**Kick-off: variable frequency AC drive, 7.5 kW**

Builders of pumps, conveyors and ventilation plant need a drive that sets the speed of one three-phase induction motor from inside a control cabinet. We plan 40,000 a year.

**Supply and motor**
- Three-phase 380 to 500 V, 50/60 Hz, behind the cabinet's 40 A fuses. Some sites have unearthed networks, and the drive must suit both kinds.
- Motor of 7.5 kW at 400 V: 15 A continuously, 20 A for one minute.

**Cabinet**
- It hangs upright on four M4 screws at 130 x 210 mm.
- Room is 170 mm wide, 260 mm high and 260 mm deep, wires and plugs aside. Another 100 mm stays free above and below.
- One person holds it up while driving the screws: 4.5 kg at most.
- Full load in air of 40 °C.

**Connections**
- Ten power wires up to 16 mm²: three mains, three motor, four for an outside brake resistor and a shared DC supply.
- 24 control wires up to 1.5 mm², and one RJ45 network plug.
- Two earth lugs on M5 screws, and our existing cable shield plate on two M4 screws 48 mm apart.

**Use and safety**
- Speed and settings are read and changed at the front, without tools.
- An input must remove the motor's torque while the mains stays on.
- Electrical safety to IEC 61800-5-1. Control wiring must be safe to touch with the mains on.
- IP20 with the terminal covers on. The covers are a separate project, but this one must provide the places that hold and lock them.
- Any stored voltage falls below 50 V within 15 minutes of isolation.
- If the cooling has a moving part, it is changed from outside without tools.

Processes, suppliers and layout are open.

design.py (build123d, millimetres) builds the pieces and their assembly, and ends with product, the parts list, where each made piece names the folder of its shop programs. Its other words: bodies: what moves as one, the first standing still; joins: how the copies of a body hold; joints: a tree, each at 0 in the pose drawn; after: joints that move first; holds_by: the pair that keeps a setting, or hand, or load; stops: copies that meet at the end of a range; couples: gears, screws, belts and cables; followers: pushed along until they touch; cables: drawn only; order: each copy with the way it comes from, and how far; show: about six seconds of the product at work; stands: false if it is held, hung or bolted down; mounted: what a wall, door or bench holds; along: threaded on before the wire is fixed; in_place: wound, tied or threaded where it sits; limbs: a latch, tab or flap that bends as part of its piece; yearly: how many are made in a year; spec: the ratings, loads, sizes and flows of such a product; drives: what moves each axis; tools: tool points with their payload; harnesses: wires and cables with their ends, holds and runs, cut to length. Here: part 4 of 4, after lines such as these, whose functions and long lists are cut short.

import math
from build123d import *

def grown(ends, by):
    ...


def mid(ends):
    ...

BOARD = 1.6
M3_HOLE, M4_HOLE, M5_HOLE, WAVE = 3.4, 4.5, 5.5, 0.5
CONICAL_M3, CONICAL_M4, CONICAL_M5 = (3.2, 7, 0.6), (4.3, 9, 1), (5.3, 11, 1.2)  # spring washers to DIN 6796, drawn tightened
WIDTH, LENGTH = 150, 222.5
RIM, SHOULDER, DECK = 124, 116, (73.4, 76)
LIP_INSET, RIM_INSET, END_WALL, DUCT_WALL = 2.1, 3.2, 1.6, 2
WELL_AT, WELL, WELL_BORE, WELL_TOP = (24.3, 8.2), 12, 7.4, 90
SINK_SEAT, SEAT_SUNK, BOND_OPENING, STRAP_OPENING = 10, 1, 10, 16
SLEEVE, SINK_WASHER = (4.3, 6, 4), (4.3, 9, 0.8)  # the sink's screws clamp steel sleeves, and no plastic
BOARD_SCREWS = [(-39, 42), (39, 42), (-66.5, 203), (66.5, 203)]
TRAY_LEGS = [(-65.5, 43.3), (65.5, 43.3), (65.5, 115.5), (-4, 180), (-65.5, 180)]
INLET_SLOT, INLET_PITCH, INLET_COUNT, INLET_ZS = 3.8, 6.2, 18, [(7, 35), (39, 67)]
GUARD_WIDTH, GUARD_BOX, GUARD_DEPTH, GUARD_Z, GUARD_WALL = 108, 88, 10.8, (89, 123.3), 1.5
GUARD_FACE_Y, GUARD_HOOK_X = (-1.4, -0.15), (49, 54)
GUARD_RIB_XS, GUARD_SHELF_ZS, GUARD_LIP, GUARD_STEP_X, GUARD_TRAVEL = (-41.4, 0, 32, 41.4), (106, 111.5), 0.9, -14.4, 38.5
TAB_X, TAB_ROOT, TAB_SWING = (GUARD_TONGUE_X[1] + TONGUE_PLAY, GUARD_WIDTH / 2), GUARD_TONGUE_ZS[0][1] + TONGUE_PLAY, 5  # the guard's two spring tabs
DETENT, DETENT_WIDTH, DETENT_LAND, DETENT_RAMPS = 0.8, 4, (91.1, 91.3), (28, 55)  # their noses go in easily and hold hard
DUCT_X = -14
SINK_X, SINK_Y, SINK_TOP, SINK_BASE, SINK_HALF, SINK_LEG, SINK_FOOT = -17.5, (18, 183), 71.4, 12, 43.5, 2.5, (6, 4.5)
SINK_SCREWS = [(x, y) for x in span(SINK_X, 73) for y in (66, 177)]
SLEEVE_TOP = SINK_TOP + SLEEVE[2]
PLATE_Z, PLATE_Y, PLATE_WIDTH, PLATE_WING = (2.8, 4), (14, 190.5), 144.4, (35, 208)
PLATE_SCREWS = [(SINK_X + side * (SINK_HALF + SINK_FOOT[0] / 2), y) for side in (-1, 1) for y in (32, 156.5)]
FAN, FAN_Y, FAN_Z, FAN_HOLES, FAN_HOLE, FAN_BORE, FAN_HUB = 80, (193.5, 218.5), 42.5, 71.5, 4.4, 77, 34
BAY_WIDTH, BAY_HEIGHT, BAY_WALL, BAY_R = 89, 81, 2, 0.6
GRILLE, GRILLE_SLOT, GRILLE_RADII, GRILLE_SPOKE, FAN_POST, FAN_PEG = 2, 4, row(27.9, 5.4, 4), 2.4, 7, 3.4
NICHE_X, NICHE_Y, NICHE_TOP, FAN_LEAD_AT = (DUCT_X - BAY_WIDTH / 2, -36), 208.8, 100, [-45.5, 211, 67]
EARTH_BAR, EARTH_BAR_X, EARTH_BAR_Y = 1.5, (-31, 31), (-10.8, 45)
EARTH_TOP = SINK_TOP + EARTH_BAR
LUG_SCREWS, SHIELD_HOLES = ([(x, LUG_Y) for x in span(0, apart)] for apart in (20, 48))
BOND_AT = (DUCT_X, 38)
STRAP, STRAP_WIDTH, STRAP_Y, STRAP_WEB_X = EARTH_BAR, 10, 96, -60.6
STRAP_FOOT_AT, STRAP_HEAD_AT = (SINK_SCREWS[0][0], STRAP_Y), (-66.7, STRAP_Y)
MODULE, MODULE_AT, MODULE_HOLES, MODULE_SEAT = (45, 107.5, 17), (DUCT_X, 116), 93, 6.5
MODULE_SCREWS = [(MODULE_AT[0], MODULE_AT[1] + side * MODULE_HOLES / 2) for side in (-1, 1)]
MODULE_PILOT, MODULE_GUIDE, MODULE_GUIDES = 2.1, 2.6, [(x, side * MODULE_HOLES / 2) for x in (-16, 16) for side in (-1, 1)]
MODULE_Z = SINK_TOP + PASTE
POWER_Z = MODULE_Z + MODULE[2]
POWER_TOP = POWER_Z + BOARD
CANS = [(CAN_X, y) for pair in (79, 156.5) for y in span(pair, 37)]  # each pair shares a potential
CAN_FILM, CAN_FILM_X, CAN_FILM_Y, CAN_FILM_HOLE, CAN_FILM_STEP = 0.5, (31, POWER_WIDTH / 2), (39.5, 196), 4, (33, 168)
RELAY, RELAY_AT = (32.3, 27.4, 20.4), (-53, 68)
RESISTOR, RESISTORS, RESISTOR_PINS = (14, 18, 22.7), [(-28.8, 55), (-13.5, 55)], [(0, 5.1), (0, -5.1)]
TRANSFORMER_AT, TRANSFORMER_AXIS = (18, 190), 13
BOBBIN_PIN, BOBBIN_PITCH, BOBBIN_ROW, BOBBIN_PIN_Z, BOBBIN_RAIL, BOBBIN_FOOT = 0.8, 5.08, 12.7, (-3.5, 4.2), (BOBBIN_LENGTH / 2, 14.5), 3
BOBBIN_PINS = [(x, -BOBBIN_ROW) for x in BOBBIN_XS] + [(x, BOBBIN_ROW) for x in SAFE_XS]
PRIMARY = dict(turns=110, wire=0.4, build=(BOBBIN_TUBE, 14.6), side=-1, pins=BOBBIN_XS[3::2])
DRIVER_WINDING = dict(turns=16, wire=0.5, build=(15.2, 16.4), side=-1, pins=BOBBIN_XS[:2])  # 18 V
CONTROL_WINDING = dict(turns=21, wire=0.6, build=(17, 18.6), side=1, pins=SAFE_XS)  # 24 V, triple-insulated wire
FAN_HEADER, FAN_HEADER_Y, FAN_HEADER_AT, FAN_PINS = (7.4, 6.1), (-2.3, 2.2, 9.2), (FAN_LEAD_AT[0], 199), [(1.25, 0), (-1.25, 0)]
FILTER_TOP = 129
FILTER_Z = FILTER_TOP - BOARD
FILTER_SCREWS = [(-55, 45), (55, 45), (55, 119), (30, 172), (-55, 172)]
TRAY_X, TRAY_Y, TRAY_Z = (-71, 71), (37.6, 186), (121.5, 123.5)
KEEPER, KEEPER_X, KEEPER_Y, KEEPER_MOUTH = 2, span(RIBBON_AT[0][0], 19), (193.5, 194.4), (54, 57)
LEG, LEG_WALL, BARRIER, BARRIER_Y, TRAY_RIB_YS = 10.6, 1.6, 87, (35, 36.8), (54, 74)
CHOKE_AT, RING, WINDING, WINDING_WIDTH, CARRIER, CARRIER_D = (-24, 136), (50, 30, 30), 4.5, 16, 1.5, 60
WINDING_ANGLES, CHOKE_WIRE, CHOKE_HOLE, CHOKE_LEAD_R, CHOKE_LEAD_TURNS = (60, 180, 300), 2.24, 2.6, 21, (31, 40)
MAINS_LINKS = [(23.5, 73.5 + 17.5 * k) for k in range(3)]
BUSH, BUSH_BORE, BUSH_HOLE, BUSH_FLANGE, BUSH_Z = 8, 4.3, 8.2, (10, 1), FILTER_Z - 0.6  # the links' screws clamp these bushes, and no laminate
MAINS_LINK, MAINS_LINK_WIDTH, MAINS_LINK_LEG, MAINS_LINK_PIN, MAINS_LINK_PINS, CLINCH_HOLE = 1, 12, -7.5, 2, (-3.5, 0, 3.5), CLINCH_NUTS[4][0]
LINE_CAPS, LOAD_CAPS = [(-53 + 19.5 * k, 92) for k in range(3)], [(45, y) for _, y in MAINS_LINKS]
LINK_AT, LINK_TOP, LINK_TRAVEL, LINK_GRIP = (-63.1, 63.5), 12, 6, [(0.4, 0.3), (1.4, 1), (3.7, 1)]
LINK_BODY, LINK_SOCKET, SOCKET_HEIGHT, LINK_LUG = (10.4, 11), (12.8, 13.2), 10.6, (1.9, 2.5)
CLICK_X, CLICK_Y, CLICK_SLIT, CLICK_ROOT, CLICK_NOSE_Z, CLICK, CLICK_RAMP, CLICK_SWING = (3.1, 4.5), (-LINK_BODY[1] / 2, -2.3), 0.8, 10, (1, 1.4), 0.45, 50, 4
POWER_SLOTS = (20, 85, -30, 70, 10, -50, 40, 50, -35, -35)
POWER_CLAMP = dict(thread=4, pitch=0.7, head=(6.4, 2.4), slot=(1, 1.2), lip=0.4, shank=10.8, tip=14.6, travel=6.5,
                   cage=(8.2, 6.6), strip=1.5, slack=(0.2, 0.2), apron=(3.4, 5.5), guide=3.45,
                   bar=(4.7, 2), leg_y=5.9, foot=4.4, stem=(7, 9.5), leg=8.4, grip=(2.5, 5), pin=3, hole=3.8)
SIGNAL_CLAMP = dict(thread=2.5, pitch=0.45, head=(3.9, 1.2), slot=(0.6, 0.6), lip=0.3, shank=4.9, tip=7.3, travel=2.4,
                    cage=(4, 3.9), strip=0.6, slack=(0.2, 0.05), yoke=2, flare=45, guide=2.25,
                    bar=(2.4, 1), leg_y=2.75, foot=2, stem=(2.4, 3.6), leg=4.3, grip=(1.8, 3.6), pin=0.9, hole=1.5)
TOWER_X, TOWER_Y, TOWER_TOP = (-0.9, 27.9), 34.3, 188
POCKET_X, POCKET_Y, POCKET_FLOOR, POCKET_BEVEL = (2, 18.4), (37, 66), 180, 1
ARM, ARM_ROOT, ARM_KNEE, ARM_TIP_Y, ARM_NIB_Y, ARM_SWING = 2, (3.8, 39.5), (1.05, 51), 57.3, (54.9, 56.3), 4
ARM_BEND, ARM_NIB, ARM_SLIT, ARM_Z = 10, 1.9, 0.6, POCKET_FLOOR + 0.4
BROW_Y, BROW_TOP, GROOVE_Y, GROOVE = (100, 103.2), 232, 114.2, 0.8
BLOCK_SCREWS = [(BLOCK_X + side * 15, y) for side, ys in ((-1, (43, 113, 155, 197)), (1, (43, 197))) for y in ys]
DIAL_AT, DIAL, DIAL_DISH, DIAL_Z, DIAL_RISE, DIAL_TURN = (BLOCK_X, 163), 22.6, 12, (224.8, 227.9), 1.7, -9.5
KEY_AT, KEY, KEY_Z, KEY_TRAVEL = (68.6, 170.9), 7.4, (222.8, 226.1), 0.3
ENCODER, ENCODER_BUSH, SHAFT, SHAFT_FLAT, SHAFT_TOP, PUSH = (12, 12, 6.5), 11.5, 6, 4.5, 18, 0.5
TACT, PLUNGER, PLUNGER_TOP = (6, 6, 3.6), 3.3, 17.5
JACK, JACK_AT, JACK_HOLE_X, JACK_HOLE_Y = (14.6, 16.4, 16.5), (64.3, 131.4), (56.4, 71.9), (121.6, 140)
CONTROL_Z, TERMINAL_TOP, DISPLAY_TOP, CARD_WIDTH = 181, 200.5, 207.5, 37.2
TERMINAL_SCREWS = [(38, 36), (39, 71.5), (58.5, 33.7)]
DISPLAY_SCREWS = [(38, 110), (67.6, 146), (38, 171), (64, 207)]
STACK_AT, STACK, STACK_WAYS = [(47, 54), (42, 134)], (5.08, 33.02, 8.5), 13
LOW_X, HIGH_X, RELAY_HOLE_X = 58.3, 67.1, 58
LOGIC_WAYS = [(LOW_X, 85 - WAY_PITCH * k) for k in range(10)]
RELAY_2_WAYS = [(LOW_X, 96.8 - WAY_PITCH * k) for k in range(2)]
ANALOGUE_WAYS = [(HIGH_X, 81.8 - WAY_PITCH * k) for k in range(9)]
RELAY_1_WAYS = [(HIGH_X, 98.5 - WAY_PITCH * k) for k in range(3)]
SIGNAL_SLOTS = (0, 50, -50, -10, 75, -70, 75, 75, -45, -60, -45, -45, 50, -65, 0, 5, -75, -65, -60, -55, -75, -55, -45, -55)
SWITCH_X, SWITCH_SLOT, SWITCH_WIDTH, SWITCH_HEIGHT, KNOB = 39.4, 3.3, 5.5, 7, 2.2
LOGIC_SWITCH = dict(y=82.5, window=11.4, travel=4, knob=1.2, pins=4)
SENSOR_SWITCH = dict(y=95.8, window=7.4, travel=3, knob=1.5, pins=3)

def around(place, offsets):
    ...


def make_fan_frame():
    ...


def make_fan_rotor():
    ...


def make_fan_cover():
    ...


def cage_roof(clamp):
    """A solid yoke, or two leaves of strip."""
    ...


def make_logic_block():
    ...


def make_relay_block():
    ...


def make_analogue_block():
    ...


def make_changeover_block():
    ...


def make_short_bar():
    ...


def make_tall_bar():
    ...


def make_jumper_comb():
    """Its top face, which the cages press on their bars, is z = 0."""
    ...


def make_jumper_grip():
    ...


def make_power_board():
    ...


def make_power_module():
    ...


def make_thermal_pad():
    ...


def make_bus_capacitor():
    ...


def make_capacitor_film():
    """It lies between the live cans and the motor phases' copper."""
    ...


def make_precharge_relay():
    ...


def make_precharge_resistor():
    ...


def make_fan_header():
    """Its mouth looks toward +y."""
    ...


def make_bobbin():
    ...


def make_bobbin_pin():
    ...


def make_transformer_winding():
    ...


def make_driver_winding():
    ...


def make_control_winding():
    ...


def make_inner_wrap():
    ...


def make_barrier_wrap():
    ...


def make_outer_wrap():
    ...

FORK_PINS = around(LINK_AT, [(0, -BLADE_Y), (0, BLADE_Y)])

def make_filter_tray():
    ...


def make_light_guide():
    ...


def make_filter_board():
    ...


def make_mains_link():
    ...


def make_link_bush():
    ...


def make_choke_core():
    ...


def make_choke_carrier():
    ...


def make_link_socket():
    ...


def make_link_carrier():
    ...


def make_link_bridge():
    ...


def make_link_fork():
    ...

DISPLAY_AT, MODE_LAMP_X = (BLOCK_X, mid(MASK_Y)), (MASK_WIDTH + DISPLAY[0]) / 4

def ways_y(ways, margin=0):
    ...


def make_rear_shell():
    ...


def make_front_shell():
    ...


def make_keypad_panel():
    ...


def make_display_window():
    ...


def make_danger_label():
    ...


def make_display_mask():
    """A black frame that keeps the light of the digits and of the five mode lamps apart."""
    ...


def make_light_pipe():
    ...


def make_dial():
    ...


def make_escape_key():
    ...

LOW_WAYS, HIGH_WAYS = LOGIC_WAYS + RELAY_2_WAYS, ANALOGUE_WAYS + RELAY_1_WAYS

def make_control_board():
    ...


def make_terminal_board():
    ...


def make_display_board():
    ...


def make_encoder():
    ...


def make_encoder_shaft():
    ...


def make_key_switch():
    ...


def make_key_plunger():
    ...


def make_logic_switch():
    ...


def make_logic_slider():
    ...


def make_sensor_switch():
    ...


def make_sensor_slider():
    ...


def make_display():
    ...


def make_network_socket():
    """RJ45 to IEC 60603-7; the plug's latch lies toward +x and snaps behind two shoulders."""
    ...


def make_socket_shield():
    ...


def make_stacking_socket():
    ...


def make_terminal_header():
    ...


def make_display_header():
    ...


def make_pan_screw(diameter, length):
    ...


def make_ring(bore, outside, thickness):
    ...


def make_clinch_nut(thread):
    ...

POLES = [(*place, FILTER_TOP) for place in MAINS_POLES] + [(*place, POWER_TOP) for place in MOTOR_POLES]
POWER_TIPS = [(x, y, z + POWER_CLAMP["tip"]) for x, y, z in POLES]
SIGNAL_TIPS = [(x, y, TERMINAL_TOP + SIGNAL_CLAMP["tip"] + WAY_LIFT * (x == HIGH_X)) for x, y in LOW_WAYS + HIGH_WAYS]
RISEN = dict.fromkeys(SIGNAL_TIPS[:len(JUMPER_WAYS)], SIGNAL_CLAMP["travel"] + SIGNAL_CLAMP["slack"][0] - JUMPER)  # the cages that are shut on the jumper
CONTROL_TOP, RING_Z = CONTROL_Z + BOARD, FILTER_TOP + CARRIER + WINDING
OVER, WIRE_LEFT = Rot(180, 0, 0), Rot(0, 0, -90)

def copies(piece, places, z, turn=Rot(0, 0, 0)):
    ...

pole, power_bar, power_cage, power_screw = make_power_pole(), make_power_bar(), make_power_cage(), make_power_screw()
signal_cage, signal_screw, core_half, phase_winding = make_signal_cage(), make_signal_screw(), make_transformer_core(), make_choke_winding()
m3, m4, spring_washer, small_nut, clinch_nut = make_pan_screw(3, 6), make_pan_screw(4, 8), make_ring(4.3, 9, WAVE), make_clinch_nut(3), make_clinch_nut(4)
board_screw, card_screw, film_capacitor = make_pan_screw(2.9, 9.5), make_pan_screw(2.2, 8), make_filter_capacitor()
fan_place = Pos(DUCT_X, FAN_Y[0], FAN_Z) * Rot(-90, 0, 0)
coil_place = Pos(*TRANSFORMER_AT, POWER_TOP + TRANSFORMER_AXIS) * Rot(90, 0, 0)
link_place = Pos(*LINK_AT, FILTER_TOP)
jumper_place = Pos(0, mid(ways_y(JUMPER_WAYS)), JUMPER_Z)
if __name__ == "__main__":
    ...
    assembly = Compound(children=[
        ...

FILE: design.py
        *copies(make_clinch_nut(5), LUG_SCREWS, SINK_TOP, OVER),  # Earth nut
        Pos(*WELL_AT, SINK_TOP) * OVER * small_nut,  # Small nut-1
        Pos(*STRAP_HEAD_AT, FILTER_Z - STRAP) * OVER * small_nut,  # Small nut-2
        fan_place * make_fan_frame(),  # Fan frame-1
        fan_place * make_fan_rotor(),  # Fan rotor-1
        Location() * make_fan_cover(),  # Fan cover-1
        Pos(0, 0, POWER_Z) * make_power_board(),  # Power board-1
        Pos(*MODULE_AT, SINK_TOP) * make_thermal_pad(),  # Thermal pad-1
        Pos(*MODULE_AT, MODULE_Z) * make_power_module(),  # Power module-1
        Pos(0, 0, POWER_Z - CAN_FILM) * make_capacitor_film(),  # Capacitor film-1
        *copies(make_bus_capacitor(), CANS, POWER_Z - CAN_FILM),  # Bus capacitor
        Pos(*RELAY_AT, POWER_TOP) * make_precharge_relay(),  # Precharge relay-1
        *copies(make_precharge_resistor(), RESISTORS, POWER_TOP),  # Precharge resistor
        Pos(*FAN_HEADER_AT, POWER_TOP) * make_fan_header(),  # Fan header-1
        Pos(*TRANSFORMER_AT, POWER_TOP) * make_bobbin(),  # Bobbin-1
        *copies(make_bobbin_pin(), around(TRANSFORMER_AT, BOBBIN_PINS), POWER_TOP),  # Bobbin pin
        coil_place * make_transformer_winding(),  # Transformer winding-1
        coil_place * make_inner_wrap(),  # Inner wrap-1
        coil_place * make_driver_winding(),  # Driver winding-1
        coil_place * make_barrier_wrap(),  # Barrier wrap-1
        coil_place * make_control_winding(),  # Control winding-1
        coil_place * make_outer_wrap(),  # Outer wrap-1
        *[coil_place * Rot(turn, 0, 0) * core_half for turn in (0, 180)],  # Transformer core
        *[Pos(*place) * pole for place in POLES],  # Power pole
        *[Pos(*place) * power_bar for place in POLES],  # Power bar
        *[Pos(*place) * power_cage for place in POWER_TIPS],  # Power cage
        *[Pos(*place) * Rot(0, 0, turn) * power_screw for place, turn in zip(POWER_TIPS, POWER_SLOTS)],  # Power screw
        *copies(make_mains_link(), MAINS_LINKS, POWER_TOP),  # Mains link
        *copies(clinch_nut, MAINS_LINKS, BUSH_Z - MAINS_LINK, OVER),  # Clinch nut
        *copies(clinch_nut, SHIELD_HOLES, SINK_TOP, OVER),  # Clinch nut
        Location() * make_filter_tray(),  # Filter tray-1
        Location() * make_light_guide(),  # Light guide-1
        Pos(0, 0, FILTER_Z) * make_filter_board(),  # Filter board-1
        *copies(film_capacitor, LINE_CAPS, FILTER_TOP, Rot(0, 0, 90)),  # Filter capacitor
        *copies(film_capacitor, LOAD_CAPS, FILTER_TOP),  # Filter capacitor
        Pos(*CHOKE_AT, FILTER_TOP) * make_choke_carrier(),  # Choke carrier-1
        Pos(*CHOKE_AT, RING_Z) * make_choke_core(),  # Choke core-1
        *[Pos(*CHOKE_AT, RING_Z) * Rot(0, 0, turn) * phase_winding for turn in WINDING_ANGLES],  # Choke winding
        *copies(make_link_bush(), MAINS_LINKS, FILTER_TOP),  # Link bush
        link_place * make_link_socket(),  # Link socket-1
        link_place * make_link_carrier(),  # Link carrier-1
        link_place * make_link_bridge(),  # Link bridge-1
        *copies(make_link_fork(), FORK_PINS, FILTER_TOP),  # Link fork
        Location() * make_rear_shell(),  # Rear shell-1
        Location() * make_front_shell(),  # Front shell-1
        Location() * make_keypad_panel(),  # Keypad panel-1
        Location() * make_display_window(),  # Display window-1
        Location() * make_danger_label(),  # Danger label-1
        Location() * make_display_mask(),  # Display mask-1
        Location() * make_light_pipe(),  # Light pipe-1
        Pos(*DIAL_AT, DIAL_Z[0]) * Rot(0, 0, DIAL_TURN) * make_dial(),  # Dial-1
        Pos(*KEY_AT, KEY_Z[0]) * make_escape_key(),  # Escape key-1
        Pos(0, 0, CONTROL_Z) * make_control_board(),  # Control board-1
        Pos(0, 0, TERMINAL_TOP - BOARD) * make_terminal_board(),  # Terminal board-1
        Pos(0, 0, DISPLAY_TOP - BOARD) * make_display_board(),  # Display board-1
        Pos(*DIAL_AT, DISPLAY_TOP) * make_encoder(),  # Encoder-1
        Pos(*DIAL_AT, DISPLAY_TOP) * Rot(0, 0, DIAL_TURN) * make_encoder_shaft(),  # Encoder shaft-1
        Pos(*KEY_AT, DISPLAY_TOP) * make_key_switch(),  # Key switch-1
        Pos(*KEY_AT, DISPLAY_TOP) * make_key_plunger(),  # Key plunger-1
        Pos(SWITCH_X, LOGIC_SWITCH["y"], TERMINAL_TOP) * make_logic_switch(),  # Logic switch-1
        Pos(SWITCH_X, LOGIC_SWITCH["y"], TERMINAL_TOP) * make_logic_slider(),  # Logic slider-1
        Pos(SWITCH_X, SENSOR_SWITCH["y"], TERMINAL_TOP) * make_sensor_switch(),  # Sensor switch-1
        Pos(SWITCH_X, SENSOR_SWITCH["y"], TERMINAL_TOP) * make_sensor_slider(),  # Sensor slider-1
        Pos(*DISPLAY_AT, DISPLAY_TOP) * make_display(),  # Display-1
        Pos(*JACK_AT, DISPLAY_TOP) * make_network_socket(),  # Network socket-1
        Pos(*JACK_AT, DISPLAY_TOP) * make_socket_shield(),  # Socket shield-1
        *copies(make_stacking_socket(), STACK_AT, CONTROL_TOP),  # Stacking socket
        Pos(*STACK_AT[0], CONTROL_TOP) * make_terminal_header(),  # Terminal header-1
        Pos(*STACK_AT[1], CONTROL_TOP) * make_display_header(),  # Display header-1
        Pos(LOW_X, mid(ways_y(LOGIC_WAYS)), TERMINAL_TOP) * WIRE_LEFT * make_logic_block(),  # Logic block-1
        Pos(LOW_X, mid(ways_y(RELAY_2_WAYS)), TERMINAL_TOP) * WIRE_LEFT * make_relay_block(),  # Relay block-1
        Pos(HIGH_X, mid(ways_y(ANALOGUE_WAYS)), TERMINAL_TOP) * WIRE_LEFT * make_analogue_block(),  # Analogue block-1
        Pos(HIGH_X, mid(ways_y(RELAY_1_WAYS)), TERMINAL_TOP) * WIRE_LEFT * make_changeover_block(),  # Changeover block-1
        *copies(make_short_bar(), LOW_WAYS, TERMINAL_TOP, WIRE_LEFT),  # Short bar
        *copies(make_tall_bar(), HIGH_WAYS, TERMINAL_TOP, WIRE_LEFT),  # Tall bar
        *[Pos(*place) * Pos(Z=RISEN.get(place, 0)) * WIRE_LEFT * signal_cage for place in SIGNAL_TIPS],  # Signal cage
        *[Pos(*place) * Rot(0, 0, turn) * signal_screw for place, turn in zip(SIGNAL_TIPS, SIGNAL_SLOTS)],  # Signal screw
        jumper_place * make_jumper_comb(),  # Jumper comb-1
        jumper_place * make_jumper_grip(),  # Jumper grip-1
        *copies(make_ring(*SLEEVE), SINK_SCREWS, SINK_TOP),  # Sink sleeve
        *copies(make_ring(*SINK_WASHER), SINK_SCREWS, SLEEVE_TOP),  # Sink washer
        *copies(make_pan_screw(4, 12), SINK_SCREWS, SLEEVE_TOP + SINK_WASHER[2] + WAVE),  # Sink screw
        *copies(m3, PLATE_SCREWS, PLATE_Z[0], OVER),  # Plate screw
        Pos(*WELL_AT, DECK[1] - SEAT_SUNK) * m3,  # Plate screw-5
        Pos(*STRAP_HEAD_AT, FILTER_TOP + CONICAL_M3[2]) * m3,  # Plate screw-6
        Pos(*STRAP_HEAD_AT, FILTER_TOP) * make_ring(*CONICAL_M3),  # Strap washer-1
        *copies(spring_washer, SINK_SCREWS, SLEEVE_TOP + SINK_WASHER[2]),  # Spring washer
        *copies(spring_washer, [BOND_AT, STRAP_FOOT_AT], EARTH_TOP),  # Spring washer
        *copies(m4, [BOND_AT, STRAP_FOOT_AT], EARTH_TOP + WAVE),  # Earth screw
        *copies(make_ring(*CONICAL_M5), LUG_SCREWS, EARTH_TOP),  # Lug washer
        *copies(make_pan_screw(5, 10), LUG_SCREWS, EARTH_TOP + CONICAL_M5[2]),  # Lug screw
        *copies(make_ring(*CONICAL_M4), MAINS_LINKS, FILTER_TOP + BUSH_FLANGE[1]),  # Link washer
        *copies(m4, MAINS_LINKS, FILTER_TOP + BUSH_FLANGE[1] + CONICAL_M4[2]),  # Link screw
        *copies(make_pan_screw(2.5, 6.5), around(MODULE_AT, MODULE_GUIDES), POWER_TOP),  # Guide screw
        *copies(make_ring(5.3, 10, WAVE), MODULE_SCREWS, MODULE_Z + MODULE_SEAT),  # Module washer
        *copies(make_pan_screw(5, 16), MODULE_SCREWS, MODULE_Z + MODULE_SEAT + WAVE),  # Module screw
        *copies(board_screw, BOARD_SCREWS, POWER_TOP),  # Board screw
        *copies(board_screw, FILTER_SCREWS, FILTER_TOP),  # Board screw
        *copies(make_pan_screw(2.9, 13), TRAY_LEGS, POWER_TOP + LEG_WALL),  # Tray screw
        *copies(make_pan_screw(2.9, 16), BLOCK_SCREWS, CONTROL_TOP),  # Block screw
        *copies(card_screw, TERMINAL_SCREWS, TERMINAL_TOP - BOARD, OVER),  # Card screw
        *copies(card_screw, DISPLAY_SCREWS, DISPLAY_TOP - BOARD, OVER),  # Card screw
    ])

# ---------------------------------------------------------------- product

GREY, DARK, IVORY, GREEN = "#566469 plastic", "#3f4246 plastic", "#e9e2d2 plastic", "#7fa67c plastic"
UP, DOWN, LEFT, FRONT, BACK = [0, 0, 1], [0, 0, -1], [-1, 0, 0], [0, -1, 0], [0, 1, 0]
HANDS = (("left", -1), ("right", 1))
MADE = {
    ("PC-ABS V0", DARK): ["Base", "Cable guard", "Fan cover", "Filter tray"],
    ("PC-ABS V0", GREY): ["Power cover"],
    ("PC-ABS V0", IVORY): ["Rear shell", "Front shell", "Keypad panel", "Dial", "Escape key"],
    ("PC-ABS V0", "black plastic"): ["Display mask"],
    ("PC", "clear"): ["Display window", "Light pipe", "Light guide"],
    ("PA6 V0", GREEN): ["Power pole", "Logic block", "Relay block", "Analogue block", "Changeover block"],
    ("PA6 V0", DARK): ["Link carrier"],
    ("PA6 V0", "black plastic"): ["Link socket"],
    ("PBT-GF30 V0", "black plastic"): ["Bobbin", "Choke carrier"],
    ("polyester film", "white plastic"): ["Link label", "Danger label"],
    ("PC V0", "#a8323a plastic"): ["Bus flap"],
    ("aluminium 6063-T6", "aluminium"): ["Heat sink"],
    ("PC V0", "black plastic"): ["Capacitor film"],
    ("silicone", "grey rubber"): ["Capacitor cradle"],
    ("galvanised steel DX51D", "zinc steel"): ["Back plate", "Earth bar", "Earth strap"],
    ("steel DC01", "zinc steel"): ["Power cage"],
    ("bolt steel 23MnB4", "zinc steel"): ["Power screw", "Signal screw", "Signal cage"],
    ("copper ETP", "tin"): ["Power bar", "Mains link", "Link bush"],
    ("brass C260", "tin"): ["Short bar", "Tall bar", "Link bridge", "Bobbin pin"],
    ("phosphor bronze", "tin"): ["Link fork"],
    ("ceramic ferrite MnZn", "#2b2b2d plastic"): ["Choke core", "Transformer core"],
    ("copper winding", "copper"): ["Choke winding", "Transformer winding", "Driver winding", "Control winding"],
    ("insulation winding", "#e3c53a plastic"): ["Inner wrap", "Barrier wrap", "Outer wrap"],
    ("FR4", "#24523c plastic"): ["Power board", "Filter board", "Control board", "Terminal board", "Display board"],
}
pieces = {name: {"folder": name.lower().replace(" ", "_"), "material": material, "finish": finish}
          for (material, finish), names in MADE.items() for name in names}
for kind, clamp in (("Power", POWER_CLAMP), ("Signal", SIGNAL_CLAMP)):
    thread, (under, top) = {"d": clamp["thread"], "pitch": clamp["pitch"]}, cage_roof(clamp)
    pieces[f"{kind} screw"]["threads"] = [{"male": True, **thread, "from": [0, 0, 0], "to": [0, 0, clamp["shank"] - clamp["pitch"]]}]
    pieces[f"{kind} cage"]["threads"] = [{"male": False, **thread, "from": [0, 0, under], "to": [0, 0, top]}]
pieces["Link fork"]["flexible"] = True

UNITS = {  # each piece of a bought unit with its grams and finish
    "axial fan 80 x 80 x 25, brushless motor 24 V 6 W, 6800 rpm, 114 m3/h, 150 Pa, ball bearings": {"Fan frame": (75, "black plastic"), "Fan rotor": (35, "black plastic")},
    "IGBT module with rectifier, brake chopper and thermistor, 1200 V 40 A, 107.5 x 45 x 17, loss 190 W": {"Power module": (180, "#d9d6cc plastic")},
    "phase-change thermal pad 106.5 x 44 x 0.1, 3 W/mK": {"Thermal pad": (1, "#b9bcc0 plastic")},
    "snap-in electrolytic capacitor 1200 uF 450 V 105 C, high ripple, 35 x 75": {"Bus capacitor": (105, "#1d1d22 plastic")},
    "film capacitor X2 1 uF 330 V, 26.5 x 11 x 20": {"Filter capacitor": (8, "#9aa0a6 plastic")},
    "power relay 40 A, coil 18 V 0.9 W": {"Precharge relay": (33, "black plastic")},
    "ceramic PTC inrush resistor 100 ohm 800 V 200 J, cased, 18 x 14 x 22.7": {"Precharge resistor": (9, "black plastic")},
    "rotary encoder 11 mm, 24 detents, push switch, flatted shaft 6": {"Encoder": (3, "zinc steel"), "Encoder shaft": (1.5, "aluminium")},
    "tactile switch 6 x 6 x 17.5, 12 V 50 mA": {"Key switch": (0.3, "black plastic"), "Key plunger": (0.2, "black plastic")},
    "slide switch, 3 positions with detent, 30 V 0.3 A": {"Logic switch": (1, "black plastic"), "Logic slider": (0.2, "#8c3a3a plastic")},
    "slide switch, 2 positions with detent, 30 V 0.3 A": {"Sensor switch": (0.8, "black plastic"), "Sensor slider": (0.1, "#b9b2a4 plastic")},
    "LED display, 4 digits, 30 x 14 x 8, 0.3 W": {"Display": (4, "#26282b plastic")},
    "RJ45 socket, shielded, upright": {"Network socket": (2, "black plastic"), "Socket shield": (2, "nickel")},
    "shrouded header XH, 2 pins, pitch 2.5, side entry": {"Fan header": (0.3, "white plastic")},
    "socket strip 2 x 13, pitch 2.54": {"Stacking socket": (2, "black plastic")},
    "stacking header 2 x 13, pitch 2.54, for a gap of 16.3": {"Terminal header": (2.5, "black plastic")},
    "stacking header 2 x 13, pitch 2.54, for a gap of 23.3": {"Display header": (3, "black plastic")},
    "insulated insertion bridge, 2 poles, pitch 5.08, 12 A": {"Jumper comb": (0.3, "tin"), "Jumper grip": (0.1, "#b5b0a2 plastic")},
    "compression limiter M4, zinc-plated steel, 4.3 x 6 x 4": {"Sink sleeve": (0.4, "zinc steel")},
    "conical spring washer DIN 6796 M5": {"Lug washer": (0.7, "zinc steel")},
    "conical spring washer DIN 6796 M4": {"Link washer": (0.4, "zinc steel")},
    "conical spring washer DIN 6796 M3": {"Strap washer": (0.15, "zinc steel")},
}
pieces |= {name: {"bought": unit, "grams": grams, "finish": finish} for unit, parts in UNITS.items() for name, (grams, finish) in parts.items()}
pieces |= {name: {"bought": standard} for name, standard in {
    "Sink screw": "ISO7045 M4x12", "Plate screw": "ISO7045 M3x6", "Earth screw": "ISO7045 M4x8", "Link screw": "ISO7045 M4x8",
    "Module screw": "ISO7045 M5x16", "Module washer": "DIN137 M5", "Spring washer": "DIN137 M4", "Guide screw": "TAPPING 2.5x6.5",
    "Clinch nut": "CLINCH M4", "Earth nut": "CLINCH M5", "Small nut": "CLINCH M3", "Lug screw": "ISO7045 M5x10", "Sink washer": "ISO7089 M4",
    "Board screw": "TAPPING 2.9x9.5", "Tray screw": "TAPPING 2.9x13", "Block screw": "TAPPING 2.9x16", "Card screw": "TAPPING 2.2x8"}.items()}


def named(piece, first, last=None):
    """Copies 1 to first, or first to last."""
    return [f"{piece}-{k}" for k in (range(first, last + 1) if last else range(1, first + 1))]


def put(names, way=UP, travel=20):
    return {"put": names if isinstance(names, list) else [names], "from": way, "travel": travel}


def joined(names, other, how):
    return [[name, other, how] for name in names]


# Each terminal housing with its kind of clamp, its first clamp's number and its current bars
TERMINALS = [*[(f"Power pole-{k}", "Power", k, [f"Power bar-{k}"]) for k in range(1, 11)],
             ("Logic block-1", "Signal", 1, named("Short bar", 10)), ("Relay block-1", "Signal", 11, named("Short bar", 11, 12)),
             ("Analogue block-1", "Signal", 13, named("Tall bar", 9)), ("Changeover block-1", "Signal", 22, named("Tall bar", 10, 12))]
EARTH_NUTS = [*named("Earth nut", 2), *named("Clinch nut", 4, 5), "Small nut-1"]
POWER_PARTS = ["Precharge relay-1", "Precharge resistor-1", "Precharge resistor-2", "Fan header-1"]
COIL_LAYERS = ["Transformer winding-1", "Inner wrap-1", "Driver winding-1", "Barrier wrap-1", "Control winding-1", "Outer wrap-1"]
POWER_NAMES = "L1 L2 L3 PBe PB PA PC U V W".split()
SIGNAL_NAMES = "STO P24 LOP LOM LI6 LI5 LI4 LI3 LI2 LI1 R2A R2C COM1 AO1 COM2 AI3 AI2 10V AI1 COM3 24V R1A R1B R1C".split()
CLAMPS = [(name, f"{kind} screw-{k}", f"{kind} cage-{k}", bar, tip, clamp)
          for kind, names, bars, tips, clamp in (("Power", POWER_NAMES, named("Power bar", 10), POWER_TIPS, POWER_CLAMP),
                                                 ("Signal", SIGNAL_NAMES, named("Short bar", 12) + named("Tall bar", 12), SIGNAL_TIPS, SIGNAL_CLAMP))
          for k, (name, bar, tip) in enumerate(zip(names, bars, tips), 1)]


def closing_turn(clamp):
    return clamp["travel"] / clamp["pitch"] * 360


def cage_range(clamp, tip):
    """From open to shut, on the bar or on the jumper."""
    return [-RISEN[tip], 0] if tip in RISEN else [0, clamp["travel"]]


def terminal_group(housing, kind, first, bars):
    last = first + len(bars) - 1
    return {"group": housing.lower(), "steps": [{"put": bars}, put(named(f"{kind} cage", first, last), FRONT if kind == "Power" else LEFT, 12),
                                                put(named(f"{kind} screw", first, last)), put(housing, UP, 35)]}


def terminals_on(first, last):
    return [put("@" + housing.lower(), UP, 35) for housing, *_ in TERMINALS[first:last]]


def slide(name, body, at, axis, ends, **more):
    return {"name": name, "type": "slide", "on": "frame", "moves": body, "at": list(at), "axis": axis, "range": ends, **more}


def limb(name, piece, root, axis, swing, *spans):
    return {"name": name, "of": piece, "at": root, "axis": axis, "range": [0, swing], "box": [[end(ends) for ends in spans] for end in (min, max)]}


def stops(joint, ends, *between):
    return [{"joint": joint, "at": end, "between": list(between)} for end in ends]


# Supplies
#   380 to 500 V, 26.5 A, behind the cabinet's three 40 A fuses: mains terminals, varistors, filter, three mains links, the module's rectifier
#   566 V bus: two precharge resistors and their relay, four capacitors, the module's inverter, Hall sensors, terminals U, V, W (17 A); the chopper feeds PB
#   Flyback transformer on the bus, fused at 1 A: 18 V for gate drivers, relay and motor controller, and a safe 24 V 1 A
#   Control block: a 14-way ribbon through the seat carries 24 V, the serial link and both torque-off channels
#   Earth: two lug screws M5, earth bar, heat sink, back plate; from the sink by strap, board and link to the filter's star point
product = {
    "name": "Variable frequency AC drive 7.5 kW",
    "yearly": 40000,
    "pieces": pieces,
    "bodies": {"frame": ["Base-1"], "fan rotor": ["Fan rotor-1"], "dial": ["Dial-1", "Encoder shaft-1"], "key": ["Escape key-1", "Key plunger-1"],
               "logic slider": ["Logic slider-1"], "sensor slider": ["Sensor slider-1"], "link": ["Link carrier-1", "Link bridge-1"],
               "guard": ["Cable guard-1"],
               **{f"{name} screw": [screw] for name, screw, *_ in CLAMPS}, **{f"{name} cage": [cage] for name, _, cage, *_ in CLAMPS}},
    "joins": [
        *joined(["Power cover-1", "Fan cover-1"], "Base-1", "snap"), ["Front shell-1", "Rear shell-1", "snap"],
        ["Fan cover-1", "Fan frame-1", "press"], ["Dial-1", "Encoder shaft-1", "press"], ["Escape key-1", "Key plunger-1", "press"],
        ["Light pipe-1", "Front shell-1", "press"], ["Light guide-1", "Filter tray-1", "press"], ["Display mask-1", "Display-1", "press"],
        ["Capacitor cradle-1", "Back plate-1", "press"],
        ["Link bridge-1", "Link carrier-1", "press"], ["Link socket-1", "Filter board-1", "press"],
        *joined(named("Power pole", 3), "Filter board-1", "press"), *joined(named("Power pole", 4, 10), "Power board-1", "press"),
        *[[nut, link, "press"] for nut, link in zip(named("Clinch nut", 3), named("Mains link", 3))],
        *joined(EARTH_NUTS, "Earth bar-1", "press"), ["Small nut-2", "Earth strap-1", "press"], *joined(named("Sink sleeve", 4), "Base-1", "press"),
        *[join for housing, _, _, bars in TERMINALS for join in joined(bars, housing, "press")],
        *[["Bobbin-1", pin, "overmould"] for pin in named("Bobbin pin", len(BOBBIN_PINS))],

        *[[f"Bobbin pin-{BOBBIN_PINS.index((x, winding['side'] * BOBBIN_ROW)) + 1}", name, "solder"]
          for name, winding in zip(COIL_LAYERS[::2], (PRIMARY, DRIVER_WINDING, CONTROL_WINDING)) for x in winding["pins"]],
        *[[outer, inner, "glue"] for inner, outer in zip(COIL_LAYERS, COIL_LAYERS[1:])],
        *joined(["Keypad panel-1", "Display window-1", "Danger label-1"], "Front shell-1", "glue"), ["Link label-1", "Power cover-1", "glue"],
        ["Thermal pad-1", "Heat sink-1", "glue"],  # it only clings by its own tack until the module clamps it
        *joined(named("Power pole", 4, 7), "Bus flap-1", "glue"),  # self-adhesive; it peels off to free the bus and brake screws
        *joined(named("Transformer core", 2), "Bobbin-1", "glue"), ["Transformer core-1", "Transformer core-2", "glue"], ["Bobbin-1", "Power board-1", "glue"],
        ["Transformer winding-1", "Bobbin-1", "glue"], *joined(named("Choke winding", 3), "Choke core-1", "glue"),  # wound tight and varnished
        *joined(named("Choke winding", 3), "Choke carrier-1", "glue"), ["Choke carrier-1", "Filter board-1", "glue"],
        *joined(["Power module-1", *POWER_PARTS, *named("Bus capacitor", 4), *named("Bobbin pin", len(BOBBIN_PINS)),
                 *named("Mains link", 3), *named("Power bar", 4, 10)], "Power board-1", "solder"),
        *joined([*named("Link fork", 2), *named("Filter capacitor", 6), *named("Choke winding", 3), *named("Link bush", 3), *named("Power bar", 3)],
                "Filter board-1", "solder"),
        *joined(named("Stacking socket", 2), "Control board-1", "solder"),
        *joined(["Logic switch-1", "Sensor switch-1", "Terminal header-1", *named("Short bar", 12), *named("Tall bar", 12)], "Terminal board-1", "solder"),
        *joined(["Encoder-1", "Key switch-1", "Display-1", "Network socket-1", "Socket shield-1", "Display header-1"], "Display board-1", "solder"),
    ],
    "joints": [
        # The fan turns anticlockwise seen from the fins, and so draws the air out at the top
        {"name": "fan", "type": "hinge", "on": "frame", "moves": "fan rotor", "at": [DUCT_X, mid(FAN_Y), FAN_Z], "axis": FRONT},
        {"name": "dial", "type": "turn-slide", "on": "frame", "moves": "dial", "at": [*DIAL_AT, DISPLAY_TOP + ENCODER[2]], "axis": DOWN,
         "range": [0, PUSH], "holds_by": ["Encoder-1", "Encoder shaft-1"]},
        slide("escape key", "key", (*KEY_AT, DISPLAY_TOP + TACT[2]), DOWN, [0, KEY_TRAVEL], holds_by=["Key switch-1", "Key plunger-1"]),
        slide("logic switch", "logic slider", (SWITCH_X, LOGIC_SWITCH["y"], TERMINAL_TOP + SWITCH_HEIGHT - 2), FRONT, [0, LOGIC_SWITCH["travel"]],
              holds_by=["Logic switch-1", "Logic slider-1"]),
        slide("sensor switch", "sensor slider", (SWITCH_X, SENSOR_SWITCH["y"], TERMINAL_TOP + SWITCH_HEIGHT - 2), FRONT, [0, SENSOR_SWITCH["travel"]],
              holds_by=["Sensor switch-1", "Sensor slider-1"]),
        slide("earthing link", "link", (*LINK_AT, FILTER_TOP + SOCKET_HEIGHT / 2), UP, [0, LINK_TRAVEL], holds_by=["Link carrier-1", "Link socket-1"]),
        slide("cable guard", "guard", (0, END_WALL, mid(GUARD_Z)), UP, [0, GUARD_TRAVEL], comes_out=True, holds_by=["Cable guard-1", "Base-1"]),
        *[{"name": f"{name} screw", "type": "hinge", "on": "frame", "moves": f"{name} screw", "at": list(tip), "axis": DOWN,
           "range": [360 * end / clamp["pitch"] for end in cage_range(clamp, tip)]} for name, _, _, _, tip, clamp in CLAMPS],
        *[slide(f"{name} cage", f"{name} cage", tip, UP, cage_range(clamp, tip)) for name, _, _, _, tip, clamp in CLAMPS],
    ],
    "limbs": [
        *[limb(f"{hand} latch arm", "Power cover-1", [mid(POCKET_X) + side * (ARM_ROOT[0] + ARM / 2), POCKET_Y[0] + 0.3, mid((ARM_Z, TOWER_TOP))],
               [0, 0, -side], ARM_SWING, [mid(POCKET_X) + side * x for x in (ARM_KNEE[0] - 0.3, ARM_ROOT[0] + ARM + 0.3)],
               (POCKET_Y[0] + 0.3, ARM_TIP_Y + 0.3), (POCKET_FLOOR + 0.2, TOWER_TOP + 0.2)) for hand, side in HANDS],
        *[limb(f"{hand} guard tab", "Cable guard-1", [side * mid(TAB_X), mid(GUARD_FACE_Y), TAB_ROOT], LEFT, TAB_SWING,
               [side * x for x in grown(TAB_X, 0.2)], grown((GUARD_FACE_Y[0], DETENT), 0.2), (GUARD_Z[0] - 0.2, TAB_ROOT)) for hand, side in HANDS],
        *[limb(f"{hand} link finger", "Link carrier-1", [LINK_AT[0] + side * mid(CLICK_X), LINK_AT[1] + mid(CLICK_Y), FILTER_TOP + CLICK_ROOT],
               [0, side, 0], CLICK_SWING, [side * x for x in grown((CLICK_X[0], LINK_BODY[0] / 2), 0.2)], grown(CLICK_Y, 0.2), (0, CLICK_ROOT - 0.05))
          for hand, side in HANDS],
    ],
    "followers": [{"joint": f"{hand} {spring}", "between": pair, "toward": -1} for hand, _ in HANDS
                  for spring, pair in (("guard tab", ["Cable guard-1", "Base-1"]), ("link finger", ["Link carrier-1", "Link socket-1"]))],
    "couples": [{"follows": f"{name} cage", "drive": f"{name} screw", "ratio": clamp["pitch"] / 360, "between": [cage, screw]}
                for name, screw, cage, _, _, clamp in CLAMPS],
    "stops": [
        *stops("dial.slide", (0, PUSH), "Encoder shaft-1", "Encoder-1"),
        *stops("escape key", (0, KEY_TRAVEL), "Key plunger-1", "Key switch-1"),
        *stops("logic switch", (0, LOGIC_SWITCH["travel"]), "Logic slider-1", "Logic switch-1"),
        *stops("sensor switch", (0, SENSOR_SWITCH["travel"]), "Sensor slider-1", "Sensor switch-1"),
        *stops("earthing link", (0,), "Link carrier-1", "Filter board-1"), *stops("earthing link", (LINK_TRAVEL,), "Link carrier-1", "Link socket-1"),
        *stops("cable guard", (0,), "Cable guard-1", "Base-1"),
        *[{"joint": f"{name} cage", "at": end, "between": [cage, other]} for name, _, cage, bar, tip, clamp in CLAMPS
          for end, other in zip(cage_range(clamp, tip), (bar, "Jumper comb-1" if tip in RISEN else bar))],
    ],
    "drives": [{"joint": "fan", "by": ["Fan frame-1", "Fan rotor-1"], "rated": 0.005, "peak": 0.012, "speed": 40800, "brake": False}],
    "order": [
        *[terminal_group(*terminal) for terminal in TERMINALS],
        {"group": "transformer", "steps": [
            {"put": named("Bobbin pin", len(BOBBIN_PINS))}, put("Bobbin-1"), *[{"put": [layer], "in_place": "wound"} for layer in COIL_LAYERS],
            put("Transformer core-1", FRONT), put("Transformer core-2", BACK)]},
        {"group": "choke", "steps": [
            {"put": ["Choke core-1"]}, {"put": named("Choke winding", 3), "in_place": "wound"}, put("Choke carrier-1", DOWN, 50)]},
        {"group": "back plate", "steps": [{"put": ["Back plate-1"]}, put("Capacitor cradle-1")]},
        {"group": "earth bar", "steps": [{"put": ["Earth bar-1"]}, put(EARTH_NUTS, DOWN)]},
        {"group": "earth strap", "steps": [{"put": ["Earth strap-1"]}, put("Small nut-2", DOWN)]},
        *[{"group": f"mains link-{k}", "steps": [{"put": [f"Mains link-{k}"]}, put(f"Clinch nut-{k}", DOWN, 45)]} for k in (1, 2, 3)],
        {"group": "fan", "steps": [{"put": ["Fan cover-1"]}, put(["Fan frame-1", "Fan rotor-1"], FRONT, 25)]},
        {"group": "link", "steps": [{"put": ["Link carrier-1"]}, put("Link bridge-1", DOWN)]},
        {"group": "power board", "steps": [
            {"put": ["Power board-1"]}, put(POWER_PARTS), put("@transformer", UP, 30), *terminals_on(3, 10),
            put("Bus flap-1"), *[put(link, UP, 40) for link in named("@mains link", 3)],
            put("Power module-1", DOWN), put(named("Guide screw", 4)), put("Capacitor film-1", DOWN), put(named("Bus capacitor", 4), DOWN)]},
        {"group": "filter board", "steps": [
            {"put": ["Filter board-1"]}, put(named("Link fork", 2)), put("@link"), put("Link socket-1"),
            put(named("Link bush", 3)), put(named("Filter capacitor", 6)), put("@choke", UP, 30), *terminals_on(0, 3)]},
        {"group": "control board", "steps": [{"put": ["Control board-1"]}, put(named("Stacking socket", 2))]},
        {"group": "terminal board", "steps": [
            {"put": ["Terminal board-1"]}, put(["Logic switch-1", "Logic slider-1"]), put(["Sensor switch-1", "Sensor slider-1"]),
            *terminals_on(10, 14), put("Terminal header-1", DOWN)]},
        {"group": "display board", "steps": [
            {"put": ["Display board-1"]}, put("Display-1"), put(["Network socket-1", "Socket shield-1"]), put(["Encoder-1", "Encoder shaft-1"]),
            put(["Key switch-1", "Key plunger-1"]), put("Display header-1", DOWN), put(["Display mask-1", "Escape key-1"])]},
        {"group": "front", "steps": [
            {"put": ["Front shell-1"]}, put("Light pipe-1", DOWN, 35), put("@display board", DOWN, 55), put("@terminal board", DOWN, 45),
            put(named("Card screw", 7), DOWN, 30), put(["Keypad panel-1", "Display window-1", "Danger label-1"]), put("Dial-1")]},
        {"put": ["Base-1"]}, put(named("Sink sleeve", 4), UP, 60), put("@earth bar", FRONT, 70), put("Plate screw-5", UP, 60), put("Heat sink-1", DOWN, 80),
        put(named("Sink washer", 4), UP, 60), put(named("Spring washer", 5), UP, 60), put([*named("Sink screw", 4), "Earth screw-1"], UP, 65),
        put("Thermal pad-1", UP, 60), put("@power board", UP, 115), put(named("Module washer", 2), UP, 60), put(named("Module screw", 2), UP, 65),
        put(named("Board screw", 4), UP, 50), put("@back plate", DOWN, 25), put(named("Plate screw", 4), DOWN),
        put("@earth strap", UP, 60), put("Spring washer-6", UP, 60), put("Earth screw-2", UP, 70),
        put("Filter tray-1", UP, 45), put(named("Tray screw", 5), UP, 55), put("Light guide-1", UP, 40),
        put("@filter board"), put([*named("Link washer", 3), "Strap washer-1"], UP, 35),
        put([*named("Board screw", 5, 9), *named("Link screw", 3), "Plate screw-6"], UP, 45),
        put("@fan", BACK, 35), put("Power cover-1", UP, 60), put("Link label-1", UP, 60),
        put("Rear shell-1", UP, 25), put("@control board", UP, 25), put(named("Block screw", 6), UP, 35), put("@front", UP, 30),
        {"put": ["Jumper comb-1", "Jumper grip-1"], "path": [[-2.9, 0, 0], [-1.8, 0, 2.1], [-1.6, 0, 2.2], [0, 0, 30]]},  # down the ramp into its clamps
        put(named("Lug washer", 2), UP, 60), put(named("Lug screw", 2), UP, 65), put("Cable guard-1", UP, 40),
    ],
    "harnesses": [
        {"name": "Fan lead", "after": "Plate screw-6",
         "ends": {"fan": {"on": "Fan frame-1", "by": "lead", "at": FAN_LEAD_AT, "out": UP, "row": BACK, "pitch": 1.5},
                  "board": {"board": "Power board-1", "ref": "J21", "out": BACK}},
         "runs": [["fan", 55, [NICHE_X[0] + 4, FAN_LEAD_AT[1] + 1, FAN_Z + BAY_HEIGHT / 2], "board"]],
         "wires": [["+24V", "board.1", "fan.1", "AWG24 red", 0.25], ["FAN", "board.2", "fan.2", "AWG24 black", 0.25]]},
        {"name": "Control ribbon", "after": "@filter board",
         "ends": {"power": {"board": "Power board-1", "ref": "J20", "exit": FRONT},
                  "control": {"board": "Control board-1", "ref": "J1", "exit": FRONT}},
         "holds": {"keeper": {"by": "Filter tray-1", "at": [mid(KEEPER_X), mid(KEEPER_Y), mid(TRAY_Z)], "along": UP, "row": LEFT}},
         "runs": [["power", 25, "keeper", 98, [mid(KEEPER_X), 155, 148], "control"]],
         "cables": [{"kind": "ribbon 14-way", "from": "power", "to": "control", "amps": 0.5}]},
    ],
    "show": [
        {"move": {"cable guard": GUARD_TRAVEL, "earthing link": LINK_TRAVEL}, "seconds": 0.8},
        {"move": {f"{name} screw": closing_turn(POWER_CLAMP) * 0.6 for name in ("L1", "L2", "L3", "U", "V", "W")}
         | {f"{name} screw": closing_turn(SIGNAL_CLAMP) * 0.6 for name in ("LI1", "LI2", "AI1", "24V")}, "seconds": 1.2},
        {"move": {"cable guard": 0, "earthing link": 0, "logic switch": LOGIC_SWITCH["travel"], "sensor switch": SENSOR_SWITCH["travel"]}, "seconds": 0.8},
        {"light": True, "seconds": 0.3},
        {"move": {"dial.turn": 270, "fan": 1440}, "seconds": 1.6, "steady": True},
        {"move": {"dial.slide": PUSH, "fan": 1800}, "seconds": 0.4, "steady": True},
        {"move": {"dial.slide": 0, "escape key": KEY_TRAVEL, "fan": 2160}, "seconds": 0.4, "steady": True},
        {"move": {"escape key": 0, "fan": 2880}, "seconds": 0.8, "steady": True},
    ],
    "stands": False,
    "mounted": ["Base-1"],
    "spec": {"size": [WIDTH, LENGTH - EARTH_BAR_Y[0], BROW_TOP],
             "grams": 3800,
             "volts": 400, "amps": 17, "hz": 50, "ka": 22, "watts": 7500, "watts_lost": 230, "cooling": "forced air",
             "ip": 20,  # this holds only with both terminal covers on
             "flows": [{"of": "air", "in": [DUCT_X - 1.5, END_WALL + 4, mid(INLET_ZS[0])], "out": [DUCT_X + 25, LENGTH - GRILLE - 1, FAN_Z + 6]}],
             # Tightening torques, the screwdriver's push and the pull on a motor wire
             "loads": [{"joint": "L2 screw", "newton_metres": 1.4}, {"joint": "LI5 screw", "newton_metres": 0.5},
                       {"on": "Power screw-2", "newtons": 50, "way": DOWN}, {"on": "Signal screw-6", "newtons": 20, "way": DOWN},
                       {"on": "Power cage-9", "newtons": 80, "way": FRONT}],
             "mates": [["Network socket-1", "RJ45"], ["Earth nut-1", "M5"], ["Clinch nut-4", "M4"], ["Transformer core-1", "ETD core 29"], ["Bobbin-1", "ETD bobbin 29"]],
             "swap": {"pull": BACK, "grip": "Fan cover-1", "release": "two latches, pinched by their tongues", "live": False, "tools": False}},
}
